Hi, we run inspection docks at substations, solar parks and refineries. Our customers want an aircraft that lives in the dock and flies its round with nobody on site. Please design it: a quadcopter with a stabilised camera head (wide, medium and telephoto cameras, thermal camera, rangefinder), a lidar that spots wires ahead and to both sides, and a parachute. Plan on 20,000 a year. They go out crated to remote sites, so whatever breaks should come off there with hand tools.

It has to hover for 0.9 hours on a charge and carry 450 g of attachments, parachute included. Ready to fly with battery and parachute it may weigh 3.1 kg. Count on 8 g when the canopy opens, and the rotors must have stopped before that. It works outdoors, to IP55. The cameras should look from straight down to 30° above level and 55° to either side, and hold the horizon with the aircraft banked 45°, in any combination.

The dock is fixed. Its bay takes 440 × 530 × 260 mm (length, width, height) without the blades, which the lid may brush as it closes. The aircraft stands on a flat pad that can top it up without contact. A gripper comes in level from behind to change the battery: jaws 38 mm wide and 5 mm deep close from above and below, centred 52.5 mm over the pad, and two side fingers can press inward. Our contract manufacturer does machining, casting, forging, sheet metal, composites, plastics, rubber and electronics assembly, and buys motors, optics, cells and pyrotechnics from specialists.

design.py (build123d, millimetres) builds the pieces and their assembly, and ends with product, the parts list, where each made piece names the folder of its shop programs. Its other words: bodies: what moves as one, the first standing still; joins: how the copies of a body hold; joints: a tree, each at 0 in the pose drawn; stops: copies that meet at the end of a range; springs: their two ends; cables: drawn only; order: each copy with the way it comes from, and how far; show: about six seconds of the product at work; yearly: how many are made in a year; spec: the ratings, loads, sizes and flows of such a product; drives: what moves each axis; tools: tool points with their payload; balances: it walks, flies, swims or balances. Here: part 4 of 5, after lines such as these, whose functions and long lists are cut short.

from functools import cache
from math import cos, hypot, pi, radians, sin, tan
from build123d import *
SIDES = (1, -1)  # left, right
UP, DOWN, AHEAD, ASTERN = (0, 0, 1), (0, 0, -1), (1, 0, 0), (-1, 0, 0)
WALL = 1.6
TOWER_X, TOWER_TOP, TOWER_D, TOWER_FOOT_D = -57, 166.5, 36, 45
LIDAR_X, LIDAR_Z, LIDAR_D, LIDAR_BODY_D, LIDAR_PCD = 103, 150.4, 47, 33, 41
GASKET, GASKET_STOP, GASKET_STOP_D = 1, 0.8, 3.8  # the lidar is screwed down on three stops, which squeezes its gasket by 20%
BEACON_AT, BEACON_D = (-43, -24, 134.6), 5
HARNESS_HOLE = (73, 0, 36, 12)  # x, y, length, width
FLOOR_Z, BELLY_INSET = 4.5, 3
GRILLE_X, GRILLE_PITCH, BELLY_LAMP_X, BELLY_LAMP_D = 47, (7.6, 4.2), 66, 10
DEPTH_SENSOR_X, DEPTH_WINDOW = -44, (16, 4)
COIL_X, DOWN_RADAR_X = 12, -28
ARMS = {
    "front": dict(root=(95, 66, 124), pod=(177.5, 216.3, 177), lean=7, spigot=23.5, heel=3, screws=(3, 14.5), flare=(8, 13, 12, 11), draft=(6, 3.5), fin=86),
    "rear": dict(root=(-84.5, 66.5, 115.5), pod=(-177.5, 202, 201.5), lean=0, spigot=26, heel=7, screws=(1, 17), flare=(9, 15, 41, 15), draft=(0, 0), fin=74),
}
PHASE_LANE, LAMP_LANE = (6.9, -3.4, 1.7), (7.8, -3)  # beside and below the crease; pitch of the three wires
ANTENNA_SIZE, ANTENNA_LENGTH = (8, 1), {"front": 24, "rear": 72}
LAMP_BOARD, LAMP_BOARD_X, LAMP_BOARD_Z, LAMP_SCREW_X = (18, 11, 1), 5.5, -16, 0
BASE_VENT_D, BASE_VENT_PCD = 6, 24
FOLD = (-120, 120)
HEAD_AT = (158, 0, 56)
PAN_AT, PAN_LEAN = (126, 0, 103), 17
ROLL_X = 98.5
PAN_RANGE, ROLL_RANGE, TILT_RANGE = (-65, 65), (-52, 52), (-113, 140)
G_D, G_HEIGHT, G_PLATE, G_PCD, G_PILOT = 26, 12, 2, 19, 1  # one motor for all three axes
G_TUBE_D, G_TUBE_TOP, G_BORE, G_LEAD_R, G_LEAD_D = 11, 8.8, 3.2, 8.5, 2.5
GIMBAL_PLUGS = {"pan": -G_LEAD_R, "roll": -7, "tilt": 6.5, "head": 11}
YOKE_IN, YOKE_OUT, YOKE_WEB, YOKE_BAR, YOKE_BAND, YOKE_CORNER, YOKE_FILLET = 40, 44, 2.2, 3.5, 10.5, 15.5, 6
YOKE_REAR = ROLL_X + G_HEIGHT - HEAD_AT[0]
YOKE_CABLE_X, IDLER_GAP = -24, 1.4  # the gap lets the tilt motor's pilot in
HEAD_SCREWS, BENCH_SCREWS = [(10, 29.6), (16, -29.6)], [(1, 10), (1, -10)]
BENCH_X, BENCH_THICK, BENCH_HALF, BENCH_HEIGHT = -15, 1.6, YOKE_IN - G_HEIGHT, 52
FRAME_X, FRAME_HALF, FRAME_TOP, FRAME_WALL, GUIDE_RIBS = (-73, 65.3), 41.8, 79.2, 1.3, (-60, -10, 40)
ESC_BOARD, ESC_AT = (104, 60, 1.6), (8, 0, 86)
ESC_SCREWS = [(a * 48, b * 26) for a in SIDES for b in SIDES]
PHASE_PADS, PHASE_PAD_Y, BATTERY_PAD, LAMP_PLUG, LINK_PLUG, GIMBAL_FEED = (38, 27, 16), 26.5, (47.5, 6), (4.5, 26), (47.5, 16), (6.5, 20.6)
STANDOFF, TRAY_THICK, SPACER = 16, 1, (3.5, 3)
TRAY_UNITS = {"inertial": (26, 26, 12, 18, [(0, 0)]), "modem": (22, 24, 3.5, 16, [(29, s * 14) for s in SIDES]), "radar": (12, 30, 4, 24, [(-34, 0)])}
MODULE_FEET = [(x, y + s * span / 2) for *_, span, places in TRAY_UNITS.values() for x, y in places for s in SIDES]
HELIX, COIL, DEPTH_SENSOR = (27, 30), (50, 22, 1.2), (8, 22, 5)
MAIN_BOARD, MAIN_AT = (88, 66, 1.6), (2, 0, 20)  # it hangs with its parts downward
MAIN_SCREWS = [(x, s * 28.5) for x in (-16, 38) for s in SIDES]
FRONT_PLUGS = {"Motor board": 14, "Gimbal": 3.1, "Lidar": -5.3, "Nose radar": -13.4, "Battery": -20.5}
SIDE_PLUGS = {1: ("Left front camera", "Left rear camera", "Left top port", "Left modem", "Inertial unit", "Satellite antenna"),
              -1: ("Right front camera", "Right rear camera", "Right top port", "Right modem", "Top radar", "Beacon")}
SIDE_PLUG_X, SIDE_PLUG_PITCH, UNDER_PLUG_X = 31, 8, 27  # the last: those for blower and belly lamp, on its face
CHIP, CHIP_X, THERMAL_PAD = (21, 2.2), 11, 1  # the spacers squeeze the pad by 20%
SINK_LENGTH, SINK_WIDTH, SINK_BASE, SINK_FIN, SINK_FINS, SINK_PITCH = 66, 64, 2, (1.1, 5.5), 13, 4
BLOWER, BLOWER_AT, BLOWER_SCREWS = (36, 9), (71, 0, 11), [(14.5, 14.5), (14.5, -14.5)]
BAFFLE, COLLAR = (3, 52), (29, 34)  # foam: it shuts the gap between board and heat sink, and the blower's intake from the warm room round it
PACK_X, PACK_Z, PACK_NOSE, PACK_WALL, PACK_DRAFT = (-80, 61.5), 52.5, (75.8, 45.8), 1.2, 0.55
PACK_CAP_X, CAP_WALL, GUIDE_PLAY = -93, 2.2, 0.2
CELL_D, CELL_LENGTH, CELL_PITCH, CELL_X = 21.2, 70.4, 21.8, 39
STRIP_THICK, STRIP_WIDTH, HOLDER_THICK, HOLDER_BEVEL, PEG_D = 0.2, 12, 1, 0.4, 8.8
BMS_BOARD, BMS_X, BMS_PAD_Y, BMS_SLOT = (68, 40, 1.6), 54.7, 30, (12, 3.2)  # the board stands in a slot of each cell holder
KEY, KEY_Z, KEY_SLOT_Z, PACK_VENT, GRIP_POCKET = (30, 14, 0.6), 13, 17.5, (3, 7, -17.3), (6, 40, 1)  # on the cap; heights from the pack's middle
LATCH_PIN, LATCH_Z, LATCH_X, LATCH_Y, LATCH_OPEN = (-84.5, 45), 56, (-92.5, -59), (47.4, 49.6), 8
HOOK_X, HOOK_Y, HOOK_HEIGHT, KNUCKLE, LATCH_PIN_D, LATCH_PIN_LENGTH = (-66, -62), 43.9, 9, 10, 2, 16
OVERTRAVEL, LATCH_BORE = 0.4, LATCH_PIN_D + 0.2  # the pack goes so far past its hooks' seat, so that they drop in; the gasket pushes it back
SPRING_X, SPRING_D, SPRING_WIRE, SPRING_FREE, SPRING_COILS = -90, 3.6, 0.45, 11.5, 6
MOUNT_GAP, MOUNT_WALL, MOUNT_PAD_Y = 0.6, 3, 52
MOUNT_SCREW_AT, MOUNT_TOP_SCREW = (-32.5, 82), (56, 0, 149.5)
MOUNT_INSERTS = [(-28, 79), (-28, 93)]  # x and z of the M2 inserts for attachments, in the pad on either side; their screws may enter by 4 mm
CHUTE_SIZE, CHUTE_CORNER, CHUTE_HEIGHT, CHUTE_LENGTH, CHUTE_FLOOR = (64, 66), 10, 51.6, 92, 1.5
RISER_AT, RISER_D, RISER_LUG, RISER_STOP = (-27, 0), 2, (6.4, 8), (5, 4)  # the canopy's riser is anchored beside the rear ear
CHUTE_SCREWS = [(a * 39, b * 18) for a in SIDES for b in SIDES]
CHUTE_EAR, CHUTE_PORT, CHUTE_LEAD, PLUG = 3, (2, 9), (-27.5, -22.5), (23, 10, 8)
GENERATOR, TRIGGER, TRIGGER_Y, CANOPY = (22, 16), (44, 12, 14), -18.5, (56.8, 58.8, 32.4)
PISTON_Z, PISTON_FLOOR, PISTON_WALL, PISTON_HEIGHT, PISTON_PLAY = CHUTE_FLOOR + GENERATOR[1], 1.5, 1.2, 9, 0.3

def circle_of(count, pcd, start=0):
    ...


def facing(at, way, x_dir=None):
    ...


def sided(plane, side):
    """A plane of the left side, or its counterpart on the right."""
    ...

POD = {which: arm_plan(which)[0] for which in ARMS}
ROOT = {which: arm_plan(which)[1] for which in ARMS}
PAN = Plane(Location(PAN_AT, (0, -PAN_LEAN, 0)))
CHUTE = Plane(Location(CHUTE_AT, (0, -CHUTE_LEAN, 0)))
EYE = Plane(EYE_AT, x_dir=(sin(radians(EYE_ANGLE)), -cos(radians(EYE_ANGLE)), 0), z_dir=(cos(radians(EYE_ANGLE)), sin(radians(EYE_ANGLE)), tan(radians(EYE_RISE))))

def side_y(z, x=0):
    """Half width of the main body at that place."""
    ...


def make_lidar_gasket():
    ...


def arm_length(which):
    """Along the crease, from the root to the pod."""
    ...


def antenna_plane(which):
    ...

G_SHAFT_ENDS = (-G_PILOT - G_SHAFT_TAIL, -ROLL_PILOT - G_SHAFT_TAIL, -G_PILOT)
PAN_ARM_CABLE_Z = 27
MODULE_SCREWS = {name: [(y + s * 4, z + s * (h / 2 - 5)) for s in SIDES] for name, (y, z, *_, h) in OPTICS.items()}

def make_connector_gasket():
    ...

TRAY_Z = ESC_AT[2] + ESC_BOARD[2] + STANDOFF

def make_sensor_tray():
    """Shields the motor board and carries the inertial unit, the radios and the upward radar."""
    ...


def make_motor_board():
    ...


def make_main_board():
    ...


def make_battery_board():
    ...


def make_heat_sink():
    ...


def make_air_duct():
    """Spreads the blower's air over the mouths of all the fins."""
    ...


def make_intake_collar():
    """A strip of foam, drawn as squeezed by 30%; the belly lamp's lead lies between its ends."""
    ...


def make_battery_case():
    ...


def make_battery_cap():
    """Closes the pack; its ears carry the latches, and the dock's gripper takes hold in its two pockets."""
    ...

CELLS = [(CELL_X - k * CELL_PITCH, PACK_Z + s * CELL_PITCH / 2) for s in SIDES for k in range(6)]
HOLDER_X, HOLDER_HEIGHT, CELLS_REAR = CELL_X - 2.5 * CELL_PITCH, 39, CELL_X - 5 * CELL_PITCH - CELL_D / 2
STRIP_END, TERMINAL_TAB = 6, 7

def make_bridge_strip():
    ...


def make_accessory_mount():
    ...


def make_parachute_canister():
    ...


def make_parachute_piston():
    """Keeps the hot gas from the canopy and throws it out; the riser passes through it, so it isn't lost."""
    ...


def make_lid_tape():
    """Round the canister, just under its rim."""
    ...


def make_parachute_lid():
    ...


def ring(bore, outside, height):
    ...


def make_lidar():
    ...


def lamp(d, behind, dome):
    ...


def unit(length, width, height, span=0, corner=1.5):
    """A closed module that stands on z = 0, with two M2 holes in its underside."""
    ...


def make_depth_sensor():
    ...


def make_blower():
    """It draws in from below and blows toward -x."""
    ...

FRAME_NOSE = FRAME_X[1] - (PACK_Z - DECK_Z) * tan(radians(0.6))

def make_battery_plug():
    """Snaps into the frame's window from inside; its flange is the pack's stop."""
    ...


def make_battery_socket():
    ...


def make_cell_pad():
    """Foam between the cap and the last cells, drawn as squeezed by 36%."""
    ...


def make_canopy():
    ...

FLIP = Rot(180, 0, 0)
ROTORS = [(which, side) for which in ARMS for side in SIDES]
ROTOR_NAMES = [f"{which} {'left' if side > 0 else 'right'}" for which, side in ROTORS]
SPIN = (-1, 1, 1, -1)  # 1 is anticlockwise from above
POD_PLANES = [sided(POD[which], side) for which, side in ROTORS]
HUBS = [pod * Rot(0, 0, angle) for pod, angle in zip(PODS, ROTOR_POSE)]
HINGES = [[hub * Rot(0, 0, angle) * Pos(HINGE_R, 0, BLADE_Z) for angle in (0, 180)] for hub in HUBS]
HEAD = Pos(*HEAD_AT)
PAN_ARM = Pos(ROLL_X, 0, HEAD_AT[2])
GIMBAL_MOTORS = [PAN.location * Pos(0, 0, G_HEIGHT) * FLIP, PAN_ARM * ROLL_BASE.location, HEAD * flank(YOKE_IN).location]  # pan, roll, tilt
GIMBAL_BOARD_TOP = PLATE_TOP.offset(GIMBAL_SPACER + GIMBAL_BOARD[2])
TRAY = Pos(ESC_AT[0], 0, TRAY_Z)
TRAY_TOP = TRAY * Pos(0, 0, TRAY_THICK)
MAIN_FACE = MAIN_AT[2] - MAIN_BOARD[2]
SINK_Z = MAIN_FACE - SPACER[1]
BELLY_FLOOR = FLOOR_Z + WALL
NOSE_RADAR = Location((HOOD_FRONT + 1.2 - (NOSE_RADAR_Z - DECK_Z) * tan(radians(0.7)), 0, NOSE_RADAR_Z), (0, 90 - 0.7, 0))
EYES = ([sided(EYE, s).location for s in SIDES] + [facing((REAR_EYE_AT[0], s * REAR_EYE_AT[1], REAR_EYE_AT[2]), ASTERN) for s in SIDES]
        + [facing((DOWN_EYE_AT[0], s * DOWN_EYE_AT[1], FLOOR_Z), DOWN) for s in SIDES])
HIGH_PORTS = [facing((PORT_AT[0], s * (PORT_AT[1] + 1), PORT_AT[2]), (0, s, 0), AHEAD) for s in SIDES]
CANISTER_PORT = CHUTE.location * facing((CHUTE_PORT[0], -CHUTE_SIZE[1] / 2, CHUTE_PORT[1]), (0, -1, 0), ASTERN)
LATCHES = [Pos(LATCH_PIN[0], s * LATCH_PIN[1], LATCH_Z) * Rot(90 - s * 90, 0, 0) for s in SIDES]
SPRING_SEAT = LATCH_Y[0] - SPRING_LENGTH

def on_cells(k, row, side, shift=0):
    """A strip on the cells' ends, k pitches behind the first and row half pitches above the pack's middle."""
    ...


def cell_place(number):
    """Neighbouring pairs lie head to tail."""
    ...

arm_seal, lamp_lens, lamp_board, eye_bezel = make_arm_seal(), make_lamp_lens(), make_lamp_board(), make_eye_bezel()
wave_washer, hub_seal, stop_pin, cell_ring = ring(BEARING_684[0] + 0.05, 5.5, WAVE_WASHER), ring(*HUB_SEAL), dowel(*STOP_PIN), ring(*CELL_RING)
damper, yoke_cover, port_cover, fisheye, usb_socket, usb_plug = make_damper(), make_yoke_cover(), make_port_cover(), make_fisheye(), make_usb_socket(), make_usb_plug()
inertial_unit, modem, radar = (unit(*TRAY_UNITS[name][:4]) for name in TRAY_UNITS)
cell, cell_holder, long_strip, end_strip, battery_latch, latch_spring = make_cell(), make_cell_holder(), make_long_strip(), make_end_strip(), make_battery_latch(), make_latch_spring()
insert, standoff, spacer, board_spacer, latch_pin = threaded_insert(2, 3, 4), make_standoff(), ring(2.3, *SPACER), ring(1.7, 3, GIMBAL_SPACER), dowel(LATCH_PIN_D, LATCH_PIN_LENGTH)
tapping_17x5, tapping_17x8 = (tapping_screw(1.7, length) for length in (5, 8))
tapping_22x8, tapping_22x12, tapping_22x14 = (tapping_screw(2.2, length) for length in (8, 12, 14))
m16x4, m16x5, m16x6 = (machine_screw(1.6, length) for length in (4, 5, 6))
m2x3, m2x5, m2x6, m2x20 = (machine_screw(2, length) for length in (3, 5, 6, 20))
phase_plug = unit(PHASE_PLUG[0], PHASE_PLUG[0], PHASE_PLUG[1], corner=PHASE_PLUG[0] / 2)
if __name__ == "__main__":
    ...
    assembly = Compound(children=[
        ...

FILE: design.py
        *[HEAD * facing((BENCH_X - 3, y, z), ASTERN) * m16x5 for y, z in BENCH_SCREWS],  # Bench screw
        *[HEAD * facing((-1.6, y, z), ASTERN) * tapping_17x8 for y, z in HEAD_SCREWS],  # Head screw

        *[Pos(*ESC_AT) * Pos(x, y) * insert for x, y in ESC_SCREWS],  # Insert
        Pos(*ESC_AT) * make_motor_board(),  # Motor board-1
        *[Pos(*ESC_AT) * Pos(end * x, side * PHASE_PAD_Y, ESC_BOARD[2]) * phase_plug for end in SIDES for side in SIDES for x in PHASE_PADS],  # Phase plug
        *[TRAY * Pos(x, y, -STANDOFF) * standoff for x, y in ESC_SCREWS],  # Standoff
        TRAY * make_sensor_tray(),  # Sensor tray-1
        *[TRAY_TOP * Pos(x, y) * m2x5 for x, y in ESC_SCREWS],  # Tray screw
        TRAY_TOP * Pos(*TRAY_UNITS["inertial"][-1][0]) * inertial_unit,  # Inertial unit-1
        *[TRAY_TOP * Pos(x, y) * modem for x, y in TRAY_UNITS["modem"][-1]],  # Modem
        *[place * radar for place in (TRAY_TOP * Pos(*TRAY_UNITS["radar"][-1][0]), NOSE_RADAR, Pos(DOWN_RADAR_X, 0, BELLY_FLOOR + TRAY_UNITS["radar"][2]) * FLIP)],  # Radar
        *[TRAY * Pos(x, y) * FLIP * m2x3 for x, y in MODULE_FEET],  # Module screw
        Pos(0, 0, PACK_Z) * make_battery_plug(),  # Battery plug-1
        Location((FRAME_NOSE - FRAME_WALL, 0, PACK_Z), (0, -90 - 0.6, 0)) * Rot(0, 0, 90) * make_connector_gasket(),  # Connector gasket-1
        Pos(*MAIN_AT) * FLIP * make_main_board(),  # Main board-1
        Pos(MAIN_AT[0] + CHIP_X, 0, MAIN_FACE - CHIP[1]) * unit(CHIP[0], CHIP[0], CHIP[1], corner=0),  # Processor-1
        Pos(MAIN_AT[0] + CHIP_X, 0, MAIN_FACE - CHIP[1] - THERMAL_PAD) * unit(CHIP[0] - 1, CHIP[0] - 1, THERMAL_PAD, corner=0),  # Thermal pad-1
        Pos(MAIN_AT[0] + CHIP_X, 0, SINK_Z) * FLIP * make_heat_sink(),  # Heat sink-1
        *[Pos(MAIN_AT[0] + x, y, SINK_Z) * spacer for x, y in MAIN_SCREWS],  # Sink spacer
        *[facing((MAIN_AT[0] + x, y, SINK_Z - SINK_BASE), DOWN) * tapping_22x12 for x, y in MAIN_SCREWS],  # Sink screw
        Pos(*BLOWER_AT) * make_blower(),  # Blower-1
        Location() * make_air_duct(),  # Air duct-1
        Pos(MAIN_AT[0] + (MAIN_BOARD[0] - BAFFLE[0]) / 2, 0, SINK_Z) * unit(*BAFFLE, SPACER[1], corner=0),  # Sink baffle-1
        Pos(*BLOWER_AT[:2], BELLY_FLOOR) * make_intake_collar(),  # Intake collar-1
        *[Pos(*BLOWER_AT) * Pos(x, y) * FLIP * tapping_22x14 for x, y in BLOWER_SCREWS],  # Blower screw
        Pos(COIL_X, 0, BELLY_FLOOR) * ring(COIL[1], COIL[0], COIL[2]),  # Charging coil-1
        Pos(DEPTH_SENSOR_X, 0, BELLY_FLOOR) * make_depth_sensor(),  # Depth sensor-1
        facing((BELLY_LAMP_X, 0, FLOOR_Z), DOWN) * lamp(BELLY_LAMP_D, 3.5, 0.8),  # Belly lamp-1
        *[place * fisheye for place in EYES],  # Fisheye camera
        *[place * eye_bezel for place in EYES[:2]],  # Eye bezel
        Pos(LIDAR_X, 0, LIDAR_Z) * make_lidar_gasket(),  # Lidar gasket-1
        Pos(LIDAR_X, 0, LIDAR_Z + GASKET_STOP) * make_lidar(),  # Lidar-1
        *[facing((LIDAR_X + x, y, LIDAR_Z - WALL), DOWN) * m2x6 for x, y in circle_of(3, LIDAR_PCD)],  # Lidar screw
        Pos(TOWER_X, 0, TOWER_TOP - WALL - HELIX[1]) * unit(HELIX[0], HELIX[0], HELIX[1], corner=HELIX[0] / 2),  # Satellite antenna-1
        Pos(*BEACON_AT) * lamp(BEACON_D, 6, 2),  # Beacon-1

        Location() * make_battery_case(),  # Battery case-1
        Location() * make_battery_cap(),  # Battery cap-1
        *[cell_place(number) * cell for number in range(len(CELLS))],  # Cell
        *[cell_place(number) * Pos(0, 0, CELL_LENGTH / 2 - 0.3) * cell_ring for number in range(len(CELLS))],  # Cell ring
        *[on_cells(k, row, side) * long_strip for k, side in ((3.5, 1), (1.5, -1)) for row in SIDES],  # Long strip
        on_cells(4.5, 0, -1) * make_bridge_strip(),  # Bridge strip-1
        *[on_cells(0.5, row, 1, TERMINAL_TAB / 2) * end_strip for row in SIDES],  # End strip

        *[facing((HOLDER_X, s * (CELL_LENGTH / 2 + STRIP_THICK), PACK_Z), (0, -s, 0), AHEAD) * cell_holder for s in SIDES],  # Cell holder
        facing((CELLS_REAR, 0, PACK_Z), ASTERN, (0, 1, 0)) * make_cell_pad(),  # Cell pad-1
        facing((BMS_X + BMS_BOARD[2], 0, PACK_Z), ASTERN, (0, 1, 0)) * make_battery_board(),  # Battery board-1
        Pos(0, 0, PACK_Z) * make_battery_socket(),  # Battery socket-1
        facing((PACK_CAP_X, 0, PACK_Z + KEY_Z), ASTERN, (0, 1, 0)) * unit(*KEY, corner=3),  # Power key-1
        facing((PACK_CAP_X, 0, PACK_Z + PACK_VENT[2]), ASTERN) * unit(PACK_VENT[1], PACK_VENT[1], 0.2, corner=PACK_VENT[1] / 2),  # Pack vent-1
        *[place * battery_latch for place in LATCHES],  # Battery latch
        *[place * Pos(0, 0, -LATCH_PIN_LENGTH / 2) * latch_pin for place in LATCHES],  # Latch pin
        *[facing((SPRING_X, s * SPRING_SEAT, LATCH_Z), (0, s, 0)) * latch_spring for s in SIDES],  # Latch spring

        CHUTE.location * make_accessory_mount(),  # Accessory mount-1
        *[facing((x, s * MOUNT_PAD_Y, z), (0, s, 0)) * insert for s in SIDES for x, z in MOUNT_INSERTS],  # Mount insert
        *[facing((MOUNT_SCREW_AT[0], s * side_y(*MOUNT_SCREW_AT[::-1]), MOUNT_SCREW_AT[1]), (0, s, 0)) * spacer for s in SIDES],  # Mount sleeve
        *[facing((MOUNT_SCREW_AT[0], s * (side_y(*MOUNT_SCREW_AT[::-1]) + SPACER[1]), MOUNT_SCREW_AT[1]), (0, s, 0)) * tapping_22x12 for s in SIDES],  # Mount screw
        Pos(*MOUNT_TOP_SCREW) * tapping_22x8,  # Mount top screw-1
        CHUTE.location * make_parachute_canister(),  # Parachute canister-1
        CHUTE.offset(CHUTE_HEIGHT).location * make_parachute_lid(),  # Parachute lid-1
        CHUTE.location * make_lid_tape(),  # Lid tape-1
        CHUTE.location * Pos(*RISER_AT, -RISER_STOP[1]) * ring(RISER_D, *RISER_STOP),  # Riser stop-1
        *[CHUTE.location * Pos(u, v, CHUTE_EAR) * tapping_22x8 for u, v in CHUTE_SCREWS],  # Parachute screw
        CHUTE.offset(CHUTE_FLOOR).location * unit(GENERATOR[0], GENERATOR[0], GENERATOR[1], corner=GENERATOR[0] / 2),  # Gas generator-1
        CHUTE.offset(CHUTE_FLOOR).location * Pos(0, TRIGGER_Y) * unit(*TRIGGER),  # Parachute trigger-1
        CHUTE.offset(PISTON_Z).location * make_parachute_piston(),  # Parachute piston-1
        CHUTE.offset(PISTON_Z + PISTON_FLOOR).location * make_canopy(),  # Canopy-1
        *[place * usb_plug for place in (HIGH_PORTS[1], CANISTER_PORT)],  # Parachute plug
    ])


# ======== The product

def copies(name, *numbers):
    return [f"{name}-{n}" for n in numbers]


def share(name, index, count):
    """The copies of a piece that belong to the index-th unit, which has count of them."""
    return copies(name, *range(index * count + 1, (index + 1) * count + 1))


def xyz(v):
    return [round(c, 4) + 0.0 for c in Vector(v)]


def put(names, way=None, travel=20):
    step = {"put": [names] if isinstance(names, str) else names}
    return step if way is None else {**step, "from": xyz(way), "travel": travel}


def group(name, *steps):
    return {"group": name, "steps": list(steps)}


def made(material, finish, *names, **more):
    return {name: {"folder": name.lower().replace(" ", "_"), "material": material, "finish": finish, **more} for name in names}


def bought(what, finish, material, grams, **more):
    return {"bought": what, "finish": finish, "material": material, "grams": grams, **more}


def standard(what, *names):
    return {name: {"bought": what, "finish": "blackened steel"} for name in names}


def tapped(d, places, way):
    return [{"male": False, "d": d, "pitch": {1.6: 0.35, 2: 0.4}[d], "from": xyz(p), "to": xyz(Vector(p) + Vector(way))} for p in places]


def feet(name):
    return tapped(2, [(0, s * TRAY_UNITS[name][3] / 2, 0) for s in SIDES], (0, 0, 3))


def camera(name, what, grams):
    return bought(what, "black plastic", "aluminium and glass", grams, threads=tapped(1.6, [(BENCH_X + BENCH_THICK, y, z) for y, z in MODULE_SCREWS[name]], (4, 0, 0)))


LIGHT, DARK, BLACK = "#d3d5d8 plastic", "#45484d plastic", "black plastic"
ROTOR_MOTOR, GIMBAL_MOTOR = "frameless outrunner motor 3410, 12N14P, 290 KV, 25 V 14 A", "frameless gimbal motor 2104, 12N14P, N52H magnets, 12 V 1 A"
ARM_NAMES = [f"{name.capitalize()} arm" for name in ROTOR_NAMES]
CAMERAS = ["Telephoto camera-1", "Thermal camera-1", "Rangefinder-1", "Medium camera-1", "Wide camera-1"]
WINDOWS = [f"{name} window-1" for name in ("Telephoto", "Thermal", "Rangefinder", "Medium", "Wide")]
BLADE_COPIES = [share("Anticlockwise blade" if spin > 0 else "Clockwise blade", SPIN[:i].count(spin), 2) for i, spin in enumerate(SPIN)]
GIMBAL_AXES = {"pan": PAN.z_dir, "roll": Vector(AHEAD), "tilt": Vector(0, 1, 0)}
VENT_FILTERS = share("Long vent filter", 0, 3) + share("Short vent filter", 0, 2)
LATCH_NAMES = ("left latch", "right latch")

PIECES = {
    **made("PC-ABS", LIGHT, "Belly", "Port cover", "Eye bezel", "Parachute lid"),
    **made("PC-ABS", "#24262a plastic", "Bay hood", "Air duct"),
    **made("PC-ABS", DARK, "Head front", "Yoke cover"),
    **made("PC-ABS V0", DARK, "Battery case", "Battery cap", "Battery latch", "Cell holder"),
    **made("PA6-GF30", LIGHT, "Main body", "Upper shell", *ARM_NAMES, *(f"{name} cover" for name in ARM_NAMES), "Accessory mount", "Parachute canister"),
    **made("PA6-GF30", BLACK, "Inner frame", "Propeller hub", "Propeller cap", "Parachute piston"),
    **made("PA6-GF30", "#3a3c40 plastic", "Anticlockwise blade", "Clockwise blade"),
    **made("PC", "#e8352a plastic", "Lamp lens"),
    **made("silicone", "#55585d rubber", "Arm seal", "Damper", "Lidar gasket"),
    **made("silicone", "#b9bbbf rubber", "Port bung"),
    **made("foam", "black foam", "Connector gasket"),
    **made("aluminium 6061-T6", "black anodised", "Motor base", "Motor bell"),
    **made("aluminium 6061-T6", "dark grey anodised", "Gimbal motor base", "Roll motor base", "Gimbal motor cup", "Idler hub"),
    **made("aluminium A380", "#45484d paint", "Pan arm", "Yoke", "Head rear"),
    **made("aluminium 5052-H32", "black anodised", "Gimbal plate"),
    **made("aluminium 5052-H32", "aluminium", "Optical bench", "Sensor tray"),
    **made("aluminium 6063-T6", "black anodised", "Heat sink"),
    **made("stainless steel 420", "stainless steel", "Motor shaft"),
    **made("stainless steel 303", "stainless steel", "Gimbal motor shaft", "Roll motor shaft", "Tilt motor shaft", "Idler axle"),
    **made("stainless steel 304", "stainless steel", "Latch spring"),
    **made("copper", "copper", "Long strip", "Bridge strip", "End strip"),
    **made("FR4", "green", "Motor board", "Main board", "Gimbal board", "Battery board", "Lamp board"),
    **standard("TAPPING 1.7x5", "Nose screw", "Port screw", "Arm screw", "Lamp screw"),
    **standard("TAPPING 1.7x8", "Head screw"),
    **standard("TAPPING 2.2x8", "Belly screw", "Deck screw", "Rear screw", "Mount top screw", "Parachute screw"),
    **standard("TAPPING 2.2x12", "Mount screw", "Sink screw"),
    **standard("TAPPING 2.2x14", "Blower screw"),
    # Machine screws, those of arms, motors and propellers above all, carry a locking patch (DIN 267-28), which their names leave out
    **standard("ISO7045 M1.6x4", "Pan base screw", "Tilt base screw", "Tilt cup screw", "Camera screw"),
    **standard("ISO7045 M1.6x5", "Pan cup screw", "Roll base screw", "Idler screw", "Bench screw"),
    **standard("ISO7045 M1.6x6", "Gimbal board screw", "Roll cup screw"),
    **standard("ISO7045 M2x3", "Module screw"),
    **standard("ISO7045 M2x5", "Tray screw", "Stop screw"),
    **standard("ISO7045 M2x6", "Lidar screw"),
    **standard("ISO7045 M2x20", "Retainer screw"),
    **standard("ISO10511 M2", "Retainer nut"),
    **standard("ISO4762 M2.5x6", "Motor screw"),
    **standard("ISO7380 M2.5x8", "Root screw"),
    **standard("ISO7380 M2.5x10", "Propeller screw"),
    "Motor bearing outer ring": {"bought": "BEARING 684"},
    "Motor bearing inner ring": {"bought": "BEARING 684"},
    "Clip": {"bought": "DIN6799 3.2"},
    "Gimbal clip": {"bought": "DIN6799 4"},
    "Insert": {"bought": "INSERT M2x4"},
    "Root insert": {"bought": "INSERT M2.5x5.7"},
    "Mount insert": {"bought": "INSERT M2x4"},
    "Stop pin": {"bought": "ISO2338 3x18"},
    "Latch pin": {"bought": "ISO2338 2x16"},
    "Gimbal bearing outer ring": bought("ball bearing MR95ZZ, 5 x 9 x 3", "steel", "bearing steel", 0.38),
    "Gimbal bearing inner ring": bought("ball bearing MR95ZZ, 5 x 9 x 3", "steel", "bearing steel", 0.2),
    "Shim": bought("shim ring 4 x 5.5 x 0.3", "steel", "stainless steel", 0.03),
    "Gimbal shim": bought("shim ring 5 x 6.2 x 0.2", "steel", "stainless steel", 0.02),
    "Shaft liner": bought("nylon sleeve 2.7 x 3.2 x 19", "white plastic", "PA6", 0.04),
    "Tilt liner": bought("nylon sleeve 2.7 x 3.2 x 15.5", "white plastic", "PA6", 0.04),
    "Roll liner": bought("nylon sleeve 2.7 x 3.2 x 21", "white plastic", "PA6", 0.05),
    # Wave washers are drawn as the flat rings that they fill when fitted
    "Wave washer": bought("wave washer 4 x 5.5, 0.9 free, 4 N at 0.5", "steel", "stainless steel", 0.01),
    "Gimbal wave washer": bought("wave washer 5 x 6.2, 1.0 free, 5 N at 0.6", "steel", "stainless steel", 0.01),
    "Axle screw": bought("wafer-head screw M1.6 x 3", "blackened steel", "steel", 0.07, threads=[{"male": True, "d": 1.6, "pitch": 0.35, "from": [0, 0, 0], "to": [0, 0, -3]}]),
    "Hub seal": bought("silicone sleeve, bore 25.4, 27.4 across when fitted, 3 wide", "#45484d rubber", "silicone", 0.2),
    "Retainer post": bought("round spacer 2.3 x 3.5 x 14", "aluminium", "aluminium", 0.2),
    "Retainer washer": bought("wide washer 2.7 x 8 x 0.8", "steel", "stainless steel", 0.28),
    "Lead sleeve": bought("silicone sleeve 1.5 x 2.5 x 3.6", "black rubber", "silicone", 0.02),
    "Cable sleeve": bought("silicone sleeve 3 x 4 x 3", "black rubber", "silicone", 0.02),
    "Motor grommet": bought("rubber grommet 6 x 4, 4 mm panel", "black rubber", "rubber EPDM", 0.15),
    "Standoff": bought("male-female hexagon standoff M2 x 16 + 5", "aluminium", "aluminium", 0.6,
                       threads=[*tapped(2, [(0, 0, STANDOFF)], (0, 0, -5)), {"male": True, "d": 2, "pitch": 0.4, "from": [0, 0, 0], "to": [0, 0, -5]}]),
    "Board spacer": bought("round spacer 1.7 x 3 x 3", "aluminium", "aluminium", 0.04),
    "Sink spacer": bought("round spacer 2.3 x 3.5 x 3", "aluminium", "aluminium", 0.05),
    "Mount sleeve": bought("round spacer 2.3 x 3.5 x 3", "aluminium", "aluminium", 0.05),
    "Motor stator": bought(ROTOR_MOTOR, "steel", "laminated silicon steel", 30),
    "Motor winding": bought(ROTOR_MOTOR, "copper", "enamelled copper", 19),
    "Motor magnet ring": bought(ROTOR_MOTOR, "#1c1c1f paint", "steel ring with neodymium magnets", 24),
    "Gimbal stator": bought(GIMBAL_MOTOR, "steel", "laminated silicon steel", 4.3),
    "Gimbal winding": bought(GIMBAL_MOTOR, "copper", "enamelled copper", 2.9),
    "Gimbal magnet ring": bought(GIMBAL_MOTOR, "nickel", "steel ring with neodymium magnets", 3.8),
    "Hall sensor": bought("linear Hall angle sensor ring, 3.3 V", "green", "glass-epoxy board", 0.3),
    "Telephoto camera": camera("tele", "telephoto camera module 50 MP, 252 mm equivalent, 5 V 1 W", 42),
    "Thermal camera": camera("thermal", "uncooled thermal camera module 1280 x 1024, 5 V 1.5 W", 40),
    "Rangefinder": camera("rangefinder", "laser rangefinder module 3000 m, 5 V 1 W", 16),
    "Medium camera": camera("medium", "camera module 50 MP, 70 mm equivalent, 5 V 0.6 W", 15),
    "Wide camera": camera("wide", "wide camera module 50 MP, 23.5 mm equivalent, 5 V 0.8 W", 26),
    "Telephoto window": bought("coated glass window 24 x 0.8", "clear", "glass", 0.9),
    "Thermal window": bought("germanium window 23 x 0.8", "#1d3b3c paint", "germanium", 1.8),
    "Rangefinder window": bought("infrared filter glass 22.5 x 12.5 x 0.8", "#b9c6cf paint", "glass", 0.6),
    "Medium window": bought("coated glass window 22.5 x 12.5 x 0.8", "clear", "glass", 0.5),
    "Wide window": bought("coated glass window 22.5 x 17 x 0.8", "clear", "glass", 0.7),
    "Infrared lamp": bought("near-infrared lamp 850 nm, 5 V 0.5 W", "#c9cdd2 plastic", "PC", 0.4),
    "Camera bridge": bought("camera serialiser module with gyroscope on a serial line of its own, 5 V 0.5 W", "green", "glass-epoxy board", 2.5),
    "Lidar": bought("rotating lidar 360 x 59 degrees, 940 nm, 110 m, 12 V 6 W", "#141416 plastic", "aluminium and PC", 95,
                    threads=tapped(2, [(x, y, 0) for x, y in circle_of(3, LIDAR_PCD)], (0, 0, 4.5))),
    "Fisheye camera": bought("sealed colour fisheye camera module, 3.3 V 0.2 W", "#141416 plastic", "glass and PC", 2.5),
    "Radar": bought("millimetre-wave radar module 60 GHz, 5 V 1 W", "green", "glass-epoxy board", 4, threads=feet("radar")),
    "Inertial unit": bought("damped dual inertial unit with barometer and compass, 5 V 0.3 W", BLACK, "aluminium and silicone", 18, threads=feet("inertial")),
    "Modem": bought("radio and cellular modem module, 5 V 2 W", "nickel", "glass-epoxy board", 6, threads=feet("modem")),
    "Depth sensor": bought("infrared depth sensor 0.3 to 8 m, 5 V 0.5 W", BLACK, "PC and glass", 2.5),
    "Satellite antenna": bought("multiband helix antenna with RTK receiver, 5 V 0.5 W", "copper", "polyimide and copper", 16),
    "Short antenna": bought("printed dipole antenna 24 x 8, 2.4 and 5.8 GHz", "green", "glass-epoxy board", 0.5),
    "Long antenna": bought("printed dipole antenna 72 x 8, 0.8 to 2.7 GHz", "green", "glass-epoxy board", 1.3),
    "Beacon": bought("white LED beacon 5 mm, 5 V 0.3 W", "#3b3d42 plastic", "PC", 0.3),
    "Belly lamp": bought("multicolour LED lamp 10 mm, 5 V 0.5 W", "#eeeeea plastic", "PC", 0.8),
    "Blower": bought("blower fan 36 x 36 x 9, 12 V 1.5 W", BLACK, "PBT", 12),
    "Charging coil": bought("wireless charging coil 50 mm on ferrite", "copper", "litz wire and ferrite", 11),
    "Processor": bought("vision and flight processor with stacked LPDDR4 and video deserialisers, BGA 21 x 21, 0.9 V 9 W", "nickel", "silicon and copper", 3.5),
    "Thermal pad": bought("thermal pad 20 x 20 x 1, 6 W/mK", "#7d8fa6 rubber", "silicone", 1.2),
    "Port socket": bought("sealed USB-C socket", BLACK, "PA and stainless steel", 1),
    "Parachute plug": bought("angled USB-C plug, moulded on its lead", "black rubber", "TPU", 3),
    "Battery plug": bought("snap-in blade connector, 4 power and 3 signal poles, 30 V 60 A", BLACK, "PA and copper", 7),
    "Phase plug": bought("angled single-pole plug with board socket, 2 mm pin, 30 V 15 A", BLACK, "PA and copper", 0.7),
    "Battery socket": bought("blade receptacle for boards, 4 power and 3 signal poles, 30 V 60 A", BLACK, "PA and copper", 4),
    "Cell": bought("lithium-ion cell 21700, 3.57 V 6.07 Ah", "#5d7fa8 plastic", "nickel-plated steel", 67),
    "Cell ring": bought("self-adhesive fish-paper ring for 21700 cells", "#3f6b4f card", "fish paper", 0.06),
    "Power key": bought("sealed membrane key with four charge LEDs, on a flat tail", "#2b2d31 plastic", "PET", 0.6),
    "Pack vent": bought("self-adhesive vent and burst membrane 7 mm on a polyester carrier", BLACK, "PET", 0.02),
    "Sink baffle": bought("closed-cell foam strip 52 x 3 x 4", "black foam", "foam", 0.05),
    "Intake collar": bought("closed-cell foam strip 98 x 2.5 x 7", "black foam", "foam", 0.1),
    "Long vent filter": bought("water-repellent filter foam cord 5 x 33", "black foam", "foam", 0.02),
    "Short vent filter": bought("water-repellent filter foam cord 5 x 17", "black foam", "foam", 0.01),
    "Cell pad": bought("foam pad 60 x 30 x 16", "black foam", "foam", 1.5),
    "Arm plug": bought("closed-cell foam block 28 x 30 x 6", "black foam", "foam", 0.3),
    "Lid tape": bought("self-adhesive foam tape 5 x 1.2", "black foam", "foam", 0.2),
    "Riser stop": bought("swaged stop sleeve for 2 mm cord", "aluminium", "aluminium", 0.2),
    "Gas generator": bought("pyrotechnic gas generator", "aluminium", "aluminium", 16),
    "Parachute trigger": bought("potted flight termination module with backup supply, 5 V 0.3 W", BLACK, "ABS", 11),
    "Canopy": bought("packed parachute canopy with lines, 1.2 m2", "#e8702a fabric", "ripstop nylon", 42),
}


def rotor_copies(i):
    one = ("Motor bell", "Motor shaft", "Motor magnet ring", "Wave washer", "Shim", "Clip", "Propeller hub", "Propeller cap")
    return [f"{name}-{i + 1}" for name in one] + share("Motor bearing inner ring", i, 2) + share("Propeller screw", i, 2)


G_BASES = ("Gimbal motor base-1", "Roll motor base-1", "Gimbal motor base-2")
G_SHAFTS = (("Gimbal motor shaft-1", "Shaft liner-1"), ("Roll motor shaft-1", "Roll liner-1"), ("Tilt motor shaft-1", "Tilt liner-1"))


def gimbal_fixed(i):
    return [G_BASES[i], *(f"{name}-{i + 1}" for name in ("Hall sensor", "Gimbal stator", "Gimbal winding", "Lead sleeve")), *share("Gimbal bearing outer ring", i, 2)]


def gimbal_shaft(i):
    """Shaft and liner, then shim and clip if it has them."""
    return [*G_SHAFTS[i], *(f"{name}-{i + 1}" for name in ("Gimbal shim", "Gimbal clip") if i < 2)]


def gimbal_moving(i):
    return [*(f"{name}-{i + 1}" for name in ("Gimbal motor cup", "Gimbal magnet ring", "Gimbal wave washer")), *gimbal_shaft(i), *share("Gimbal bearing inner ring", i, 2)]


def trio(*names):
    return [copy for name in names for copy in share(name, 0, 3)]


STRIPS = [*share("Long strip", 0, 4), "Bridge strip-1", *share("End strip", 0, 2)]
STRIP_CELLS = [(3, 4, 5, 6), (9, 10, 11, 12), (1, 2, 3, 4), (7, 8, 9, 10), (5, 6, 11, 12), (1, 2), (7, 8)]
BODIES = {
    "frame": ["Main body-1"],
    **{f"{name} rotor": rotor_copies(i) for i, name in enumerate(ROTOR_NAMES)},
    **{f"{name} blade {k + 1}": [blade] for name, pair in zip(ROTOR_NAMES, BLADE_COPIES) for k, blade in enumerate(pair)},
    "pan arm": ["Pan arm-1", "Cable sleeve-1", *share("Stop pin", 0, 2), *gimbal_moving(0), *gimbal_fixed(1), *trio("Pan cup screw", "Roll base screw")],
    "yoke": ["Yoke-1", *share("Yoke cover", 0, 2), "Idler axle-1", "Stop screw-1", "Cable sleeve-2", "Gimbal bearing inner ring-7", *gimbal_moving(1), *gimbal_fixed(2), *trio("Roll cup screw", "Tilt base screw", "Axle screw")],
    "head": ["Optical bench-1", "Head front-1", "Head rear-1", "Idler hub-1", "Gimbal bearing outer ring-7", "Infrared lamp-1", "Camera bridge-1", *CAMERAS, *WINDOWS, *gimbal_moving(2),
             *trio("Tilt cup screw", "Idler screw"), *share("Camera screw", 0, 10), *share("Bench screw", 0, 2), *share("Head screw", 0, 2), *share("Hub seal", 0, 2)],
    "battery": ["Battery case-1", "Battery cap-1", "Battery board-1", "Battery socket-1", "Cell pad-1", "Power key-1", "Pack vent-1", *STRIPS, *share("Cell", 0, 12), *share("Cell ring", 0, 12),
                *(copy for name in ("Cell holder", "Latch pin", "Latch spring") for copy in share(name, 0, 2))],
    **{name: [f"Battery latch-{i + 1}"] for i, name in enumerate(LATCH_NAMES)},
}

JOINS = []
for i, arm in enumerate(ARM_NAMES):
    n = i + 1
    JOINS += [[f"{arm} cover-1", f"{arm}-1", "weld"], [f"Lamp lens-{n}", f"{arm}-1", "glue"], [f"{'Short' if i < 2 else 'Long'} antenna-{i % 2 + 1}", f"{arm}-1", "glue"],
              [f"Motor stator-{n}", f"Motor base-{n}", "glue"], [f"Motor magnet ring-{n}", f"Motor bell-{n}", "glue"],
              [f"Motor shaft-{n}", f"Motor bell-{n}", "press"], [f"Motor grommet-{n}", f"Motor base-{n}", "snap"], [f"Arm plug-{n}", f"{arm}-1", "glue"],
              [f"Damper-{n}", "Gimbal plate-1", "snap"], [f"Damper-{n}", "Bay hood-1", "snap"]]
    JOINS += [[f"Insert-{n}", "Inner frame-1", "press"], [f"Mount insert-{n}", "Accessory mount-1", "press"], [f"Root insert-{n}", f"{arm}-1", "press"], [f"Root insert-{n + 4}", "Upper shell-1", "press"]]  # knurled and melted in; the knurl isn't drawn
    JOINS += [[ring_copy, f"Motor base-{n}", "press"] for ring_copy in share("Motor bearing outer ring", i, 2)]
for i in range(3):
    n, (shaft_copy, liner_copy, *_) = i + 1, gimbal_shaft(i)
    JOINS += [[f"Gimbal stator-{n}", G_BASES[i], "glue"], [f"Hall sensor-{n}", G_BASES[i], "glue"],
              [f"Gimbal magnet ring-{n}", f"Gimbal motor cup-{n}", "glue"], [shaft_copy, f"Gimbal motor cup-{n}", "press"], [liner_copy, shaft_copy, "glue"]]
    JOINS += [[f"Lead sleeve-{n}", G_BASES[i], "press"]]  # rubber sleeves are drawn as squeezed in their holes
    JOINS += [[ring_copy, G_BASES[i], "press"] for ring_copy in share("Gimbal bearing outer ring", i, 2)]
JOINS += [[cell_copy, f"Cell holder-{k}", "glue"] for cell_copy in share("Cell", 0, 12) for k in (1, 2)]
JOINS += [[f"Cell ring-{n}", f"Cell-{n}", "glue"] for n in range(1, len(CELLS) + 1)]
JOINS += [[plug, "Motor board-1", "solder"] for plug in share("Phase plug", 0, 12)]
JOINS += [[part, "Upper shell-1", "glue"] for part in (*share("Fisheye camera", 0, 4), *share("Port socket", 0, 2), *VENT_FILTERS, "Satellite antenna-1", "Beacon-1")]
JOINS += [[part, "Belly-1", "glue"] for part in (*share("Fisheye camera", 2, 2), *share("Port socket", 1, 2), "Radar-3", "Depth sensor-1", "Charging coil-1", "Belly lamp-1", "Intake collar-1")]
JOINS += [[part, "Head front-1", "glue"] for part in (*WINDOWS, "Infrared lamp-1")]
JOINS += [[part, "Parachute canister-1", "glue"] for part in ("Port socket-5", "Gas generator-1", "Parachute trigger-1", "Lid tape-1")]
JOINS += [[strip, cell_copy, "weld"] for strip, numbers in zip(STRIPS, STRIP_CELLS) for cell_copy in copies("Cell", *numbers)]
for n in (1, 2):
    JOINS += [[f"Yoke cover-{n}", "Yoke-1", "glue"]]  # on adhesive tape, so that it peels off for service
    JOINS += [[f"Latch pin-{n}", "Battery cap-1", "glue"], [f"Mount sleeve-{n}", "Accessory mount-1", "glue"], [f"Cell holder-{n}", "Battery case-1", "glue"]]
    JOINS += [["Battery board-1", f"Cell holder-{n}", "glue"], [f"Stop pin-{n}", "Pan arm-1", "press"], [f"Eye bezel-{n}", f"Fisheye camera-{n}", "glue"]]
JOINS += [
    ["Gimbal bearing outer ring-7", "Idler hub-1", "press"], ["Hub seal-1", "Gimbal motor cup-3", "press"], ["Hub seal-2", "Idler hub-1", "press"],
    ["Head front-1", "Head rear-1", "glue"],  # a bead of silicone sealant in the stepped seam
    ["Air duct-1", "Blower-1", "glue"], ["Sink baffle-1", "Heat sink-1", "glue"], ["Power key-1", "Battery cap-1", "glue"], ["Pack vent-1", "Battery cap-1", "glue"],
    ["Cable sleeve-1", "Pan arm-1", "press"], ["Cable sleeve-2", "Yoke-1", "press"], ["Camera bridge-1", "Optical bench-1", "glue"], ["Radar-2", "Bay hood-1", "glue"],
    ["Battery plug-1", "Inner frame-1", "snap"], ["Connector gasket-1", "Inner frame-1", "glue"], ["Processor-1", "Main board-1", "solder"], ["Battery socket-1", "Battery board-1", "solder"],
    ["Battery cap-1", "Battery case-1", "weld"], ["Cell pad-1", "Battery cap-1", "glue"], ["Parachute lid-1", "Lid tape-1", "press"], ["Port bung-1", "Port socket-1", "press"],
    ["Thermal pad-1", "Processor-1", "glue"],  # it clings by its own tack until the heat sink squeezes it
    ["Parachute plug-1", "Port socket-2", "press"], ["Parachute plug-2", "Port socket-5", "press"],  # held by the latch springs of USB-C
]


def arm_steps(i):
    """Motor and arm, built aside. Cover and motor come down together: the wires hang through the cover's rim, and are laid in the open trough."""
    n, name, arm, up, (which, side) = i + 1, ROTOR_NAMES[i], ARM_NAMES[i], POD_PLANES[i].z_dir, ROTORS[i]
    bearings = list(zip(share("Motor bearing outer ring", i, 2), share("Motor bearing inner ring", i, 2)))
    return [
        group(f"{name} bell", put(f"Motor bell-{n}"), put(f"Motor shaft-{n}", up, 32), put(f"Motor magnet ring-{n}", -up, 28), put(f"Wave washer-{n}", -up, 24)),
        group(f"{name} motor", put(f"Motor base-{n}"), put(f"Motor grommet-{n}", -up, 8), put(list(bearings[0]), -up, 6), put(list(bearings[1]), up, 6), put([f"Motor stator-{n}", f"Motor winding-{n}"], up, 14),
              put(f"@{name} bell", up, 26), put(f"Shim-{n}", -up, 4), put(f"Clip-{n}", -Plane(HUBS[i]).x_dir, 24)),
        group(f"{name} cover", put(f"{arm} cover-1"), put(f"@{name} motor", up, 12)),
        group(f"{name} arm", put(f"{arm}-1"), put(f"Root insert-{n}", UP, 24), put(f"Lamp lens-{n}", -up, 12), put(f"{'Short' if i < 2 else 'Long'} antenna-{i % 2 + 1}", up, 60), put(f"Lamp board-{n}", up),
              put(f"Lamp screw-{n}", up, 24), put(f"Arm plug-{n}", sided(ROOT[which], side).z_dir, 24), put(f"@{name} cover", up, 50), put(share("Arm screw", i, 2), -up, 24),
              put(share("Motor screw", i, 4), -up, 28), put(f"Arm seal-{n}", -sided(ROOT[which], side).x_dir, 38)),
    ]


def gimbal_motor_steps(i, name):
    n, up, (shaft, liner, *keepers) = i + 1, Plane(GIMBAL_MOTORS[i]).z_dir, gimbal_shaft(i)
    bearings = list(zip(share("Gimbal bearing outer ring", i, 2), share("Gimbal bearing inner ring", i, 2)))
    return [
        group(f"{name} rotor", put(f"Gimbal motor cup-{n}"), put(shaft, up, 20), put(liner, up, 22), put(f"Gimbal magnet ring-{n}", -up, 18), put(f"Gimbal wave washer-{n}", -up, 18)),
        group(f"{name} motor", put(G_BASES[i]), put(list(bearings[0]), -up, 5), put(list(bearings[1]), up, 5), put(f"Hall sensor-{n}", up, 8),
              put([f"Gimbal stator-{n}", f"Gimbal winding-{n}"], up, 7), put(f"Lead sleeve-{n}", -up, 6), put(f"@{name} rotor", up, 16),
              *(put(keeper, way, travel) for keeper, way, travel in zip(keepers, (-up, -Plane(GIMBAL_MOTORS[i]).y_dir), (4, 18)))),
    ]


def propeller_steps(i):
    n, up = i + 1, POD_PLANES[i].z_dir
    return [put(f"Propeller hub-{n}", up, 8), put(BLADE_COPIES[i], up, 8), put(f"Propeller cap-{n}", up, 6), put(share("Propeller screw", i, 2), up, 14)]


def each_side(name, first=1, travel=20):
    return [put(f"{name}-{first + k}", (0, s, 0), travel) for k, s in enumerate(SIDES)]


LEFT, RIGHT = (0, 1, 0), (0, -1, 0)
ORDER = [
    *(step for i in range(4) for step in arm_steps(i)),
    *(step for i, name in enumerate(GIMBAL_AXES) for step in gimbal_motor_steps(i, name)),
    group("idler", put("Idler hub-1"), put(["Gimbal bearing outer ring-7", "Gimbal bearing inner ring-7"], RIGHT, 5)),
    group("face", put("Head front-1"), put([*WINDOWS, "Infrared lamp-1"], AHEAD, 10)),
    group("head", put("Optical bench-1"), put("@tilt motor", LEFT, 5), put(trio("Tilt cup screw"), RIGHT, 8), put("@idler", RIGHT, 5), put(trio("Idler screw"), RIGHT, 14),
          put(CAMERAS, AHEAD, 30), put(share("Camera screw", 0, 10), ASTERN, 8), put("Camera bridge-1", ASTERN, 5), *each_side("Hub seal", travel=14), put("Head rear-1", ASTERN, 22),
          put(share("Bench screw", 0, 2), ASTERN, 16), put("@face", AHEAD, 26), put(share("Head screw", 0, 2), ASTERN, 34)),
    group("pan arm", put("Pan arm-1"), put("Stop pin-1", PAN.z_dir, 10), put("Stop pin-2", AHEAD, 10), put("Cable sleeve-1", ASTERN, 5), put("@roll motor", AHEAD, 45), put(trio("Roll base screw"), ASTERN, 8)),
    # The gimbal is finished, wired and tested on the bench; its leads are threaded bare, and get their insulation-displacement plugs afterwards
    group("gimbal", put("Gimbal plate-1"), put("@pan motor", -PAN.z_dir, 5), put(trio("Pan base screw"), PAN.z_dir, 8), put(trio("Board spacer"), PAN.z_dir, 5),
          put("Gimbal board-1", PAN.z_dir, 5), put(trio("Gimbal board screw"), PAN.z_dir, 8), put(share("Damper", 0, 4), PAN.z_dir, 8), put("@pan arm", -PAN.z_dir, 8),
          put(trio("Pan cup screw"), -PAN.z_dir, 8), put("Yoke-1", AHEAD, 55), put(trio("Roll cup screw"), AHEAD, 60), {"put": ["@head"], "path": [[0, 0.1 - IDLER_GAP, 0], [45, 0, 0]]},
          put(trio("Tilt base screw"), LEFT, 8), put("Cable sleeve-2", LEFT, 6), put("Idler axle-1", RIGHT, 10), put([*trio("Axle screw"), "Stop screw-1"], RIGHT, 8), *each_side("Yoke cover", travel=5)),
    group("hood", put("Bay hood-1"), put("Radar-2", AHEAD, 5)),
    group("tray", put("Sensor tray-1"), put(["Inertial unit-1", *share("Modem", 0, 2), "Radar-1"], UP, 5), put(share("Module screw", 0, 8), DOWN, 6)),
    group("core", put("Inner frame-1"), *({"put": [name], "path": [[-12, 0, 0], [0, 0, -40]]} for name in ("Battery plug-1", "Connector gasket-1")),
          put(share("Insert", 0, 4), UP, 6), put("Motor board-1", UP, 5), put(share("Phase plug", 0, 12), UP, 5),
          put(share("Standoff", 0, 4), UP, 8)),
    group("upper shell", put("Upper shell-1"), put(share("Root insert", 1, 4), DOWN, 20), put("Lidar gasket-1", UP, 5), put("Lidar-1", UP, 24), put(trio("Lidar screw"), DOWN, 60), put("Satellite antenna-1", DOWN, 85),
          put(["Beacon-1", *VENT_FILTERS], UP, 14), *each_side("Port socket"), put(share("Fisheye camera", 1, 2), ASTERN, 24)),
    group("heat sink", put("Heat sink-1"), put("Sink baffle-1", UP, 5)),
    group("main board", put("Main board-1"), put("Processor-1", DOWN, 5), put("Thermal pad-1", DOWN, 5), put(share("Sink spacer", 0, 4), DOWN, 5), put("@heat sink", DOWN, 5)),
    group("blower", put("Blower-1"), put("Air duct-1", ASTERN, 5)),
    group("belly", put("Belly-1"), put(["Charging coil-1", "Radar-3", "Depth sensor-1", "Intake collar-1"], UP), put(["Belly lamp-1", *share("Fisheye camera", 2, 2)], DOWN, 14), *each_side("Port socket", 3),
          *each_side("Port cover"), put(share("Port screw", 0, 2), LEFT, 8), put(share("Port screw", 1, 2), RIGHT, 8)),
    *(group(f"cell {n}", put(f"Cell-{n}"), put(f"Cell ring-{n}", Plane(cell_place(n - 1)).z_dir, 5)) for n in range(1, len(CELLS) + 1)),
    group("battery board", put("Battery board-1"), put("Battery socket-1", AHEAD, 5)),
    # Leads and taps are soldered to the board in the open, and the block goes into its case complete
    group("cells", put("Cell holder-1"), put(["Long strip-1", "Long strip-2", *share("End strip", 0, 2)], RIGHT, 10), *(put(f"@cell {n}", RIGHT, 75) for n in range(1, len(CELLS) + 1)),
          put(["Long strip-3", "Long strip-4", "Bridge strip-1"], RIGHT, 5), put("@battery board", RIGHT, 75), put("Cell holder-2", RIGHT, 10)),
    group("battery cap", put("Battery cap-1"), put(["Power key-1", "Pack vent-1"], ASTERN, 5), put("Cell pad-1", AHEAD, 15)),
    group("battery", put("Battery case-1"), put("@cells", ASTERN, 145), put("@battery cap", ASTERN, 6)),
    group("mount", put("Accessory mount-1"), put(share("Mount insert", 0, 2), LEFT, 8), put(share("Mount insert", 1, 2), RIGHT, 8)),
    group("parachute", put("Parachute canister-1"), put("Port socket-5", RIGHT, 10), put(["Gas generator-1", "Parachute trigger-1"], CHUTE.z_dir, 55), put("Parachute piston-1", CHUTE.z_dir, 40), put("Canopy-1", CHUTE.z_dir, 40),
          put("Riser stop-1", -CHUTE.z_dir, 5), put("Lid tape-1", CHUTE.z_dir, 8), put("Parachute lid-1", CHUTE.z_dir, 12)),
    put("Main body-1"), put("@core", UP, 105), put(share("Deck screw", 0, 2), UP, 110), put(share("Rear screw", 0, 2), ASTERN, 24),
    put("@hood", UP, 110), put(share("Deck screw", 1, 2), UP, 110), *each_side("Nose screw"),
    # The gimbal comes in under the nose, and its dampers are pulled up through the hood
    {"put": ["@gimbal"], "path": [xyz(PAN.z_dir * -4), [0, 0, -8.5], [7, 0, -7], [4, 0, -1.5], [60, 0, 0]]},
    put(share("Retainer post", 0, 2), PAN.z_dir, 14), put(share("Retainer washer", 0, 2), PAN.z_dir, 3), put(share("Retainer screw", 0, 2), PAN.z_dir, 22), put(share("Retainer nut", 0, 2), -PAN.z_dir, 5),
    # Phase wires and lamp leads are plugged in from above, while the motor board lies open; the tray covers it afterwards
    *(put(f"@{name} arm", UP, 30) for name in ROTOR_NAMES), put(share("Root screw", 0, 4), DOWN, 30), put("@tray", UP, 30), put(share("Tray screw", 0, 4), UP, 30),
    put("@upper shell", UP, 130), put(share("Root screw", 1, 4), DOWN, 30),
    *(put(f"{name}-{k + 1}", sided(EYE, s).z_dir, 12) for k, s in enumerate(SIDES) for name in ("Fisheye camera", "Eye bezel")),
    put("@main board", DOWN), put(share("Sink screw", 0, 4), DOWN), put("@blower", DOWN), put(share("Blower screw", 0, 2), DOWN), put("@belly", DOWN, 24), put(share("Belly screw", 0, 4), DOWN, 26),
    put("@mount", UP, 80), *each_side("Mount sleeve"), *each_side("Mount screw"), put("Mount top screw-1", UP), put("@parachute", CHUTE.z_dir),
    put(share("Parachute screw", 0, 4), CHUTE.z_dir, 60), put("Port bung-1", LEFT, 10), put(share("Parachute plug", 0, 2), RIGHT, 14),
    put("@battery", ASTERN, 160), *each_side("Latch spring"), *each_side("Battery latch"), put(share("Latch pin", 0, 2), DOWN),
    *(step for i in range(4) for step in propeller_steps(i)),
]

FOLDS = [FOLD if spin > 0 else (-FOLD[1], -FOLD[0]) for spin in SPIN]
JOINTS = [
    *({"name": f"{name} rotor", "type": "hinge", "on": "frame", "moves": f"{name} rotor", "at": xyz(pod.origin), "axis": xyz(pod.z_dir)} for name, pod in zip(ROTOR_NAMES, POD_PLANES)),
    *({"name": f"{name} blade {k + 1}", "type": "hinge", "on": f"{name} rotor", "moves": f"{name} blade {k + 1}", "at": xyz(HINGES[i][k].position), "axis": xyz(POD_PLANES[i].z_dir),
       "range": list(FOLDS[i]), "holds_by": "load"} for i, name in enumerate(ROTOR_NAMES) for k in range(2)),
    {"name": "pan", "type": "hinge", "on": "frame", "moves": "pan arm", "at": list(PAN_AT), "axis": xyz(GIMBAL_AXES["pan"]), "range": list(PAN_RANGE)},
    {"name": "roll", "type": "hinge", "on": "pan arm", "moves": "yoke", "at": xyz(PAN_ARM.position), "axis": xyz(GIMBAL_AXES["roll"]), "range": list(ROLL_RANGE)},
    {"name": "tilt", "type": "hinge", "on": "yoke", "moves": "head", "at": list(HEAD_AT), "axis": xyz(GIMBAL_AXES["tilt"]), "range": list(TILT_RANGE)},
    {"name": "battery", "type": "slide", "on": "frame", "moves": "battery", "at": [PACK_X[0], 0, PACK_Z], "axis": list(ASTERN), "range": [-OVERTRAVEL, 150], "comes_out": True,
     "after": {name: LATCH_OPEN for name in LATCH_NAMES}},
    *({"name": name, "type": "hinge", "on": "battery", "moves": name, "at": xyz(place.position), "axis": [0, 0, s], "range": [0, LATCH_OPEN]} for name, place, s in zip(LATCH_NAMES, LATCHES, SIDES)),
]

STOPS = [
    *({"joint": f"{name} blade {k + 1}", "at": end, "between": [BLADE_COPIES[i][k], f"Propeller hub-{i + 1}"]} for i, name in enumerate(ROTOR_NAMES) for k in range(2) for end in FOLDS[i]),
    *({"joint": name, "at": end, "between": [f"Battery latch-{i + 1}", "Battery cap-1"]} for i, name in enumerate(LATCH_NAMES) for end in (0, LATCH_OPEN)),
    {"joint": "battery", "at": -OVERTRAVEL, "between": ["Battery case-1", "Battery plug-1"]},
]
SPINNING = lambda turns: {f"{name} rotor": 360 * turns * spin for name, spin in zip(ROTOR_NAMES, SPIN)}


# ======== Cables

def lead(d, finish, *runs):
    """A cable of straights and round bends; a run is a body, followed by the corners that move with it."""
    corners = [(body, Vector(p)) for body, *points in runs for p in points]
    legs = [b - a for (_, a), (_, b) in zip(corners, corners[1:])]
    ways = [leg.normalized() for leg in legs]
    wants = [0, *(tan(radians(a.get_angle(b) / 2)) + 0.02 for a, b in zip(ways, ways[1:])), 0]
    radii = [0.97 * leg.length / (a + b + 1e-9) for leg, a, b in zip(legs, wants, wants[1:])]
    through = [[corners[0][0], xyz(corners[0][1]), xyz(ways[0])]]
    for k, (body, p) in enumerate(corners[1:-1]):
        reach = wants[k + 1] * min(bend_radius(d), radii[k], radii[k + 1])
        through += [[body, xyz(p - ways[k] * reach), xyz(ways[k])], [body, xyz(p + ways[k + 1] * reach), xyz(ways[k + 1])]]
    return {"d": d, "finish": finish, "through": [*through, [corners[-1][0], xyz(corners[-1][1]), xyz(ways[-1])]]}


def bend_radius(d):
    return 3.6 * d


def wire(d, *points, finish="black rubber"):
    return lead(d, finish, ("frame", *points))


def on_motor_board(x, y, z=0.0):
    return Vector(ESC_AT) + Vector(x, y, ESC_BOARD[2] + z)


def arm_cables(which, side):
    """Three phase wires along the side of the arm that faces the middle of the body; lamp lead and coax along the other."""
    end = 1 if which == "front" else -1
    mirrored = lambda points: [(p.X, side * p.Y, p.Z) for p in map(Vector, points)]
    pod, root = POD[which].from_local_coords, ROOT[which].from_local_coords
    length, inside = arm_length(which), -ARMS[which]["spigot"] - ARMS[which]["heel"] / 3
    cables = []
    for k, (x, (u, v)) in enumerate(zip(PHASE_PADS, circle_of(3, 2, 180))):
        y, z, drop = end * PHASE_LANE[0], PHASE_LANE[1] - PHASE_LANE[2] * k, (u - BASE_VENT_PCD / 2, end * v)
        points = [pod((*drop, 1.2)), pod((*drop, -13 - 1.6 * k)), root((length - 16, y, z)), root((inside - 7, y, z)),
                  on_motor_board(end * (x + 7), 36, 8.5 + 1.8 * k), on_motor_board(end * (x + 1.4), PHASE_PAD_Y + 1.9, 9)]  # into the side of its plug
        cables.append(wire(1.6, *mirrored(points), finish=("black rubber", "red rubber", "white rubber")[k]))
    y, lamp_y = -end * PHASE_LANE[0], -end * LAMP_LANE[0]
    behind = [(76, 42.3, 109)] if which == "front" else [(-66, 30, 95)]
    lamp_way = [pod((1, -end * 4, LAMP_BOARD_Z + 0.5)), pod((-14, -end * 3, LAMP_BOARD_Z + 0.5)), root((length - 16, lamp_y, LAMP_LANE[1])), root((inside, lamp_y, LAMP_LANE[1])), *behind,
                on_motor_board(end * 30, 41, 6), on_motor_board(end * LAMP_PLUG[0], 41, 6), on_motor_board(end * LAMP_PLUG[0], LAMP_PLUG[1], 6), on_motor_board(end * LAMP_PLUG[0], LAMP_PLUG[1])]
    foot = antenna_plane(which)
    feed = [pod(foot.from_local_coords((0, 0, ANTENNA_LENGTH[which] if which == "front" else 38)))]
    along = (feed[0] - ROOT[which].origin).dot(ROOT[which].x_dir)
    x, v = TRAY_UNITS["modem"][-1][0]
    top = Vector(ESC_AT[0] + x + end * 6, v + 6, TRAY_Z + TRAY_THICK + TRAY_UNITS["modem"][2])
    coax = [*feed, root((along - 9, y, -5.5)), root((inside, y, -5.5)), Vector(behind[0]) - Vector(0, 0, 2), *[(-40, 35, top.Z + 4)] * (end < 0), top + Vector(end * 14, 13, 4), top + Vector(0, 0, 4), top]
    cables += [wire(0.5, *mirrored([p + Vector(end, -1, 0) * 0.26 * s for p in map(Vector, lamp_way)]), finish=finish) for s, finish in zip(SIDES, ("red rubber", "black rubber"))]
    return cables + [wire(0.8, *mirrored(coax), finish="grey rubber")]


def from_socket(name, y):
    """From a socket on the main board's back to the lane at y, in front of the board and over the blower."""
    edge, z, lane = MAIN_AT[0] + MAIN_BOARD[0] / 2, MAIN_AT[2] + 1.2, 22.6
    if name in FRONT_PLUGS:
        return [(edge - 1, FRONT_PLUGS[name], z), (edge + 8, FRONT_PLUGS[name], lane), (edge + 17, y, lane)]
    side = 1 if name in SIDE_PLUGS[1] else -1
    k = SIDE_PLUGS[side].index(name)
    x, out = MAIN_AT[0] + SIDE_PLUG_X - k * SIDE_PLUG_PITCH, side * (MAIN_BOARD[1] / 2 + 2.6 + 1.25 * k)
    return [(x, side * (MAIN_BOARD[1] / 2 - 1), z), (x, out, lane), (edge + 2 + 1.3 * k, out, lane), (edge + 2 + 1.3 * k, y, lane + 1.8)]


def riser(d, name, y, height, *points, finish="black rubber"):
    """From its socket, and up through the deck."""
    way = from_socket(name, y)
    return wire(d, *way, (HARNESS_HOLE[0], y, way[-1][2] - 1.2 * (name not in FRONT_PLUGS)), (HARNESS_HOLE[0], y, height), *points, finish=finish)


def to_underside(side):
    """Round the air duct to a socket in the main board's side."""
    x, y = MAIN_AT[0] + UNDER_PLUG_X, MAIN_BOARD[1] / 2
    return [(56, side * (y + 3.5), 16), (x, side * (y + 3.5), MAIN_FACE - 0.9), (x, side * (y - 0.5), MAIN_FACE - 0.9)]


def gimbal_cable(lane, goal):
    """Down the pan shaft and the pan arm to the roll motor; on through the roll shaft and along the yoke to the tilt motor; on into the head."""
    pan, v = PAN.from_local_coords, lane * 0.9
    head = lambda x, y, z: Vector(HEAD_AT) + Vector(x, y, z)
    z, back, top = HEAD_AT[2], ROLL_X + G_SHAFT_ENDS[1] - 2.2, GIMBAL_BOARD_TOP.origin.dot(PAN.z_dir) - PAN.origin.dot(PAN.z_dir)
    runs = [("frame", pan((GIMBAL_PLUGS[goal], 4 * v, top + 0.4)), pan((0.6 * GIMBAL_PLUGS[goal], 3 * v, top + 2.2)), pan((0, v, top + 2.2)), pan((0, v, G_HEIGHT))),
            ("pan arm", pan((0, v, 0)), pan((0, v, -6.8)), (ROLL_X + 3.6, v, 89.2), (ROLL_X + 3.6, v, z + PAN_ARM_CABLE_Z), (back, v, z + PAN_ARM_CABLE_Z))]
    if goal == "roll":
        return lead(0.8, "brown plastic", *runs, ("pan arm", (back, v, z + G_LEAD_R), (ROLL_X + G_PLATE + 0.8, 0, z + G_LEAD_R)))
    inner, pocket, x = YOKE_REAR + YOKE_BAR + 2.4, YOKE_OUT - 0.5, YOKE_CABLE_X + 0.5
    runs += [("pan arm", (back, v + 2.6 * (1 if lane > 0 else -1), z + G_LEAD_R), (back, v, z), (ROLL_X, v, z)),
             ("yoke", head(YOKE_REAR, 0, v), head(inner, 0, v), head(inner, 25.5, v), head(inner + 11.5, YOKE_IN - 2.9, v), head(x, YOKE_IN - 2.9, v), head(x, pocket, v))]
    if goal == "tilt":
        return lead(0.8, "brown plastic", *runs, ("yoke", head(-G_LEAD_R, pocket, 0), head(-G_LEAD_R, YOKE_IN - G_PLATE - 0.8, 0)))
    return lead(0.8, "grey rubber", *runs, ("yoke", head(-G_LEAD_R, pocket, v), head(0.6, pocket, 0), head(0.6, YOKE_IN - 2, 0)),
                ("head", head(0, BENCH_HALF, v), head(0, 23.6, v), head(-3, 23.6, 11), head(-10, 25.4, 14.2), head(BENCH_X - 4, 25.4, 14.2), head(BENCH_X - 4, 12, 6), head(BENCH_X - 2.9, 4, 3)))
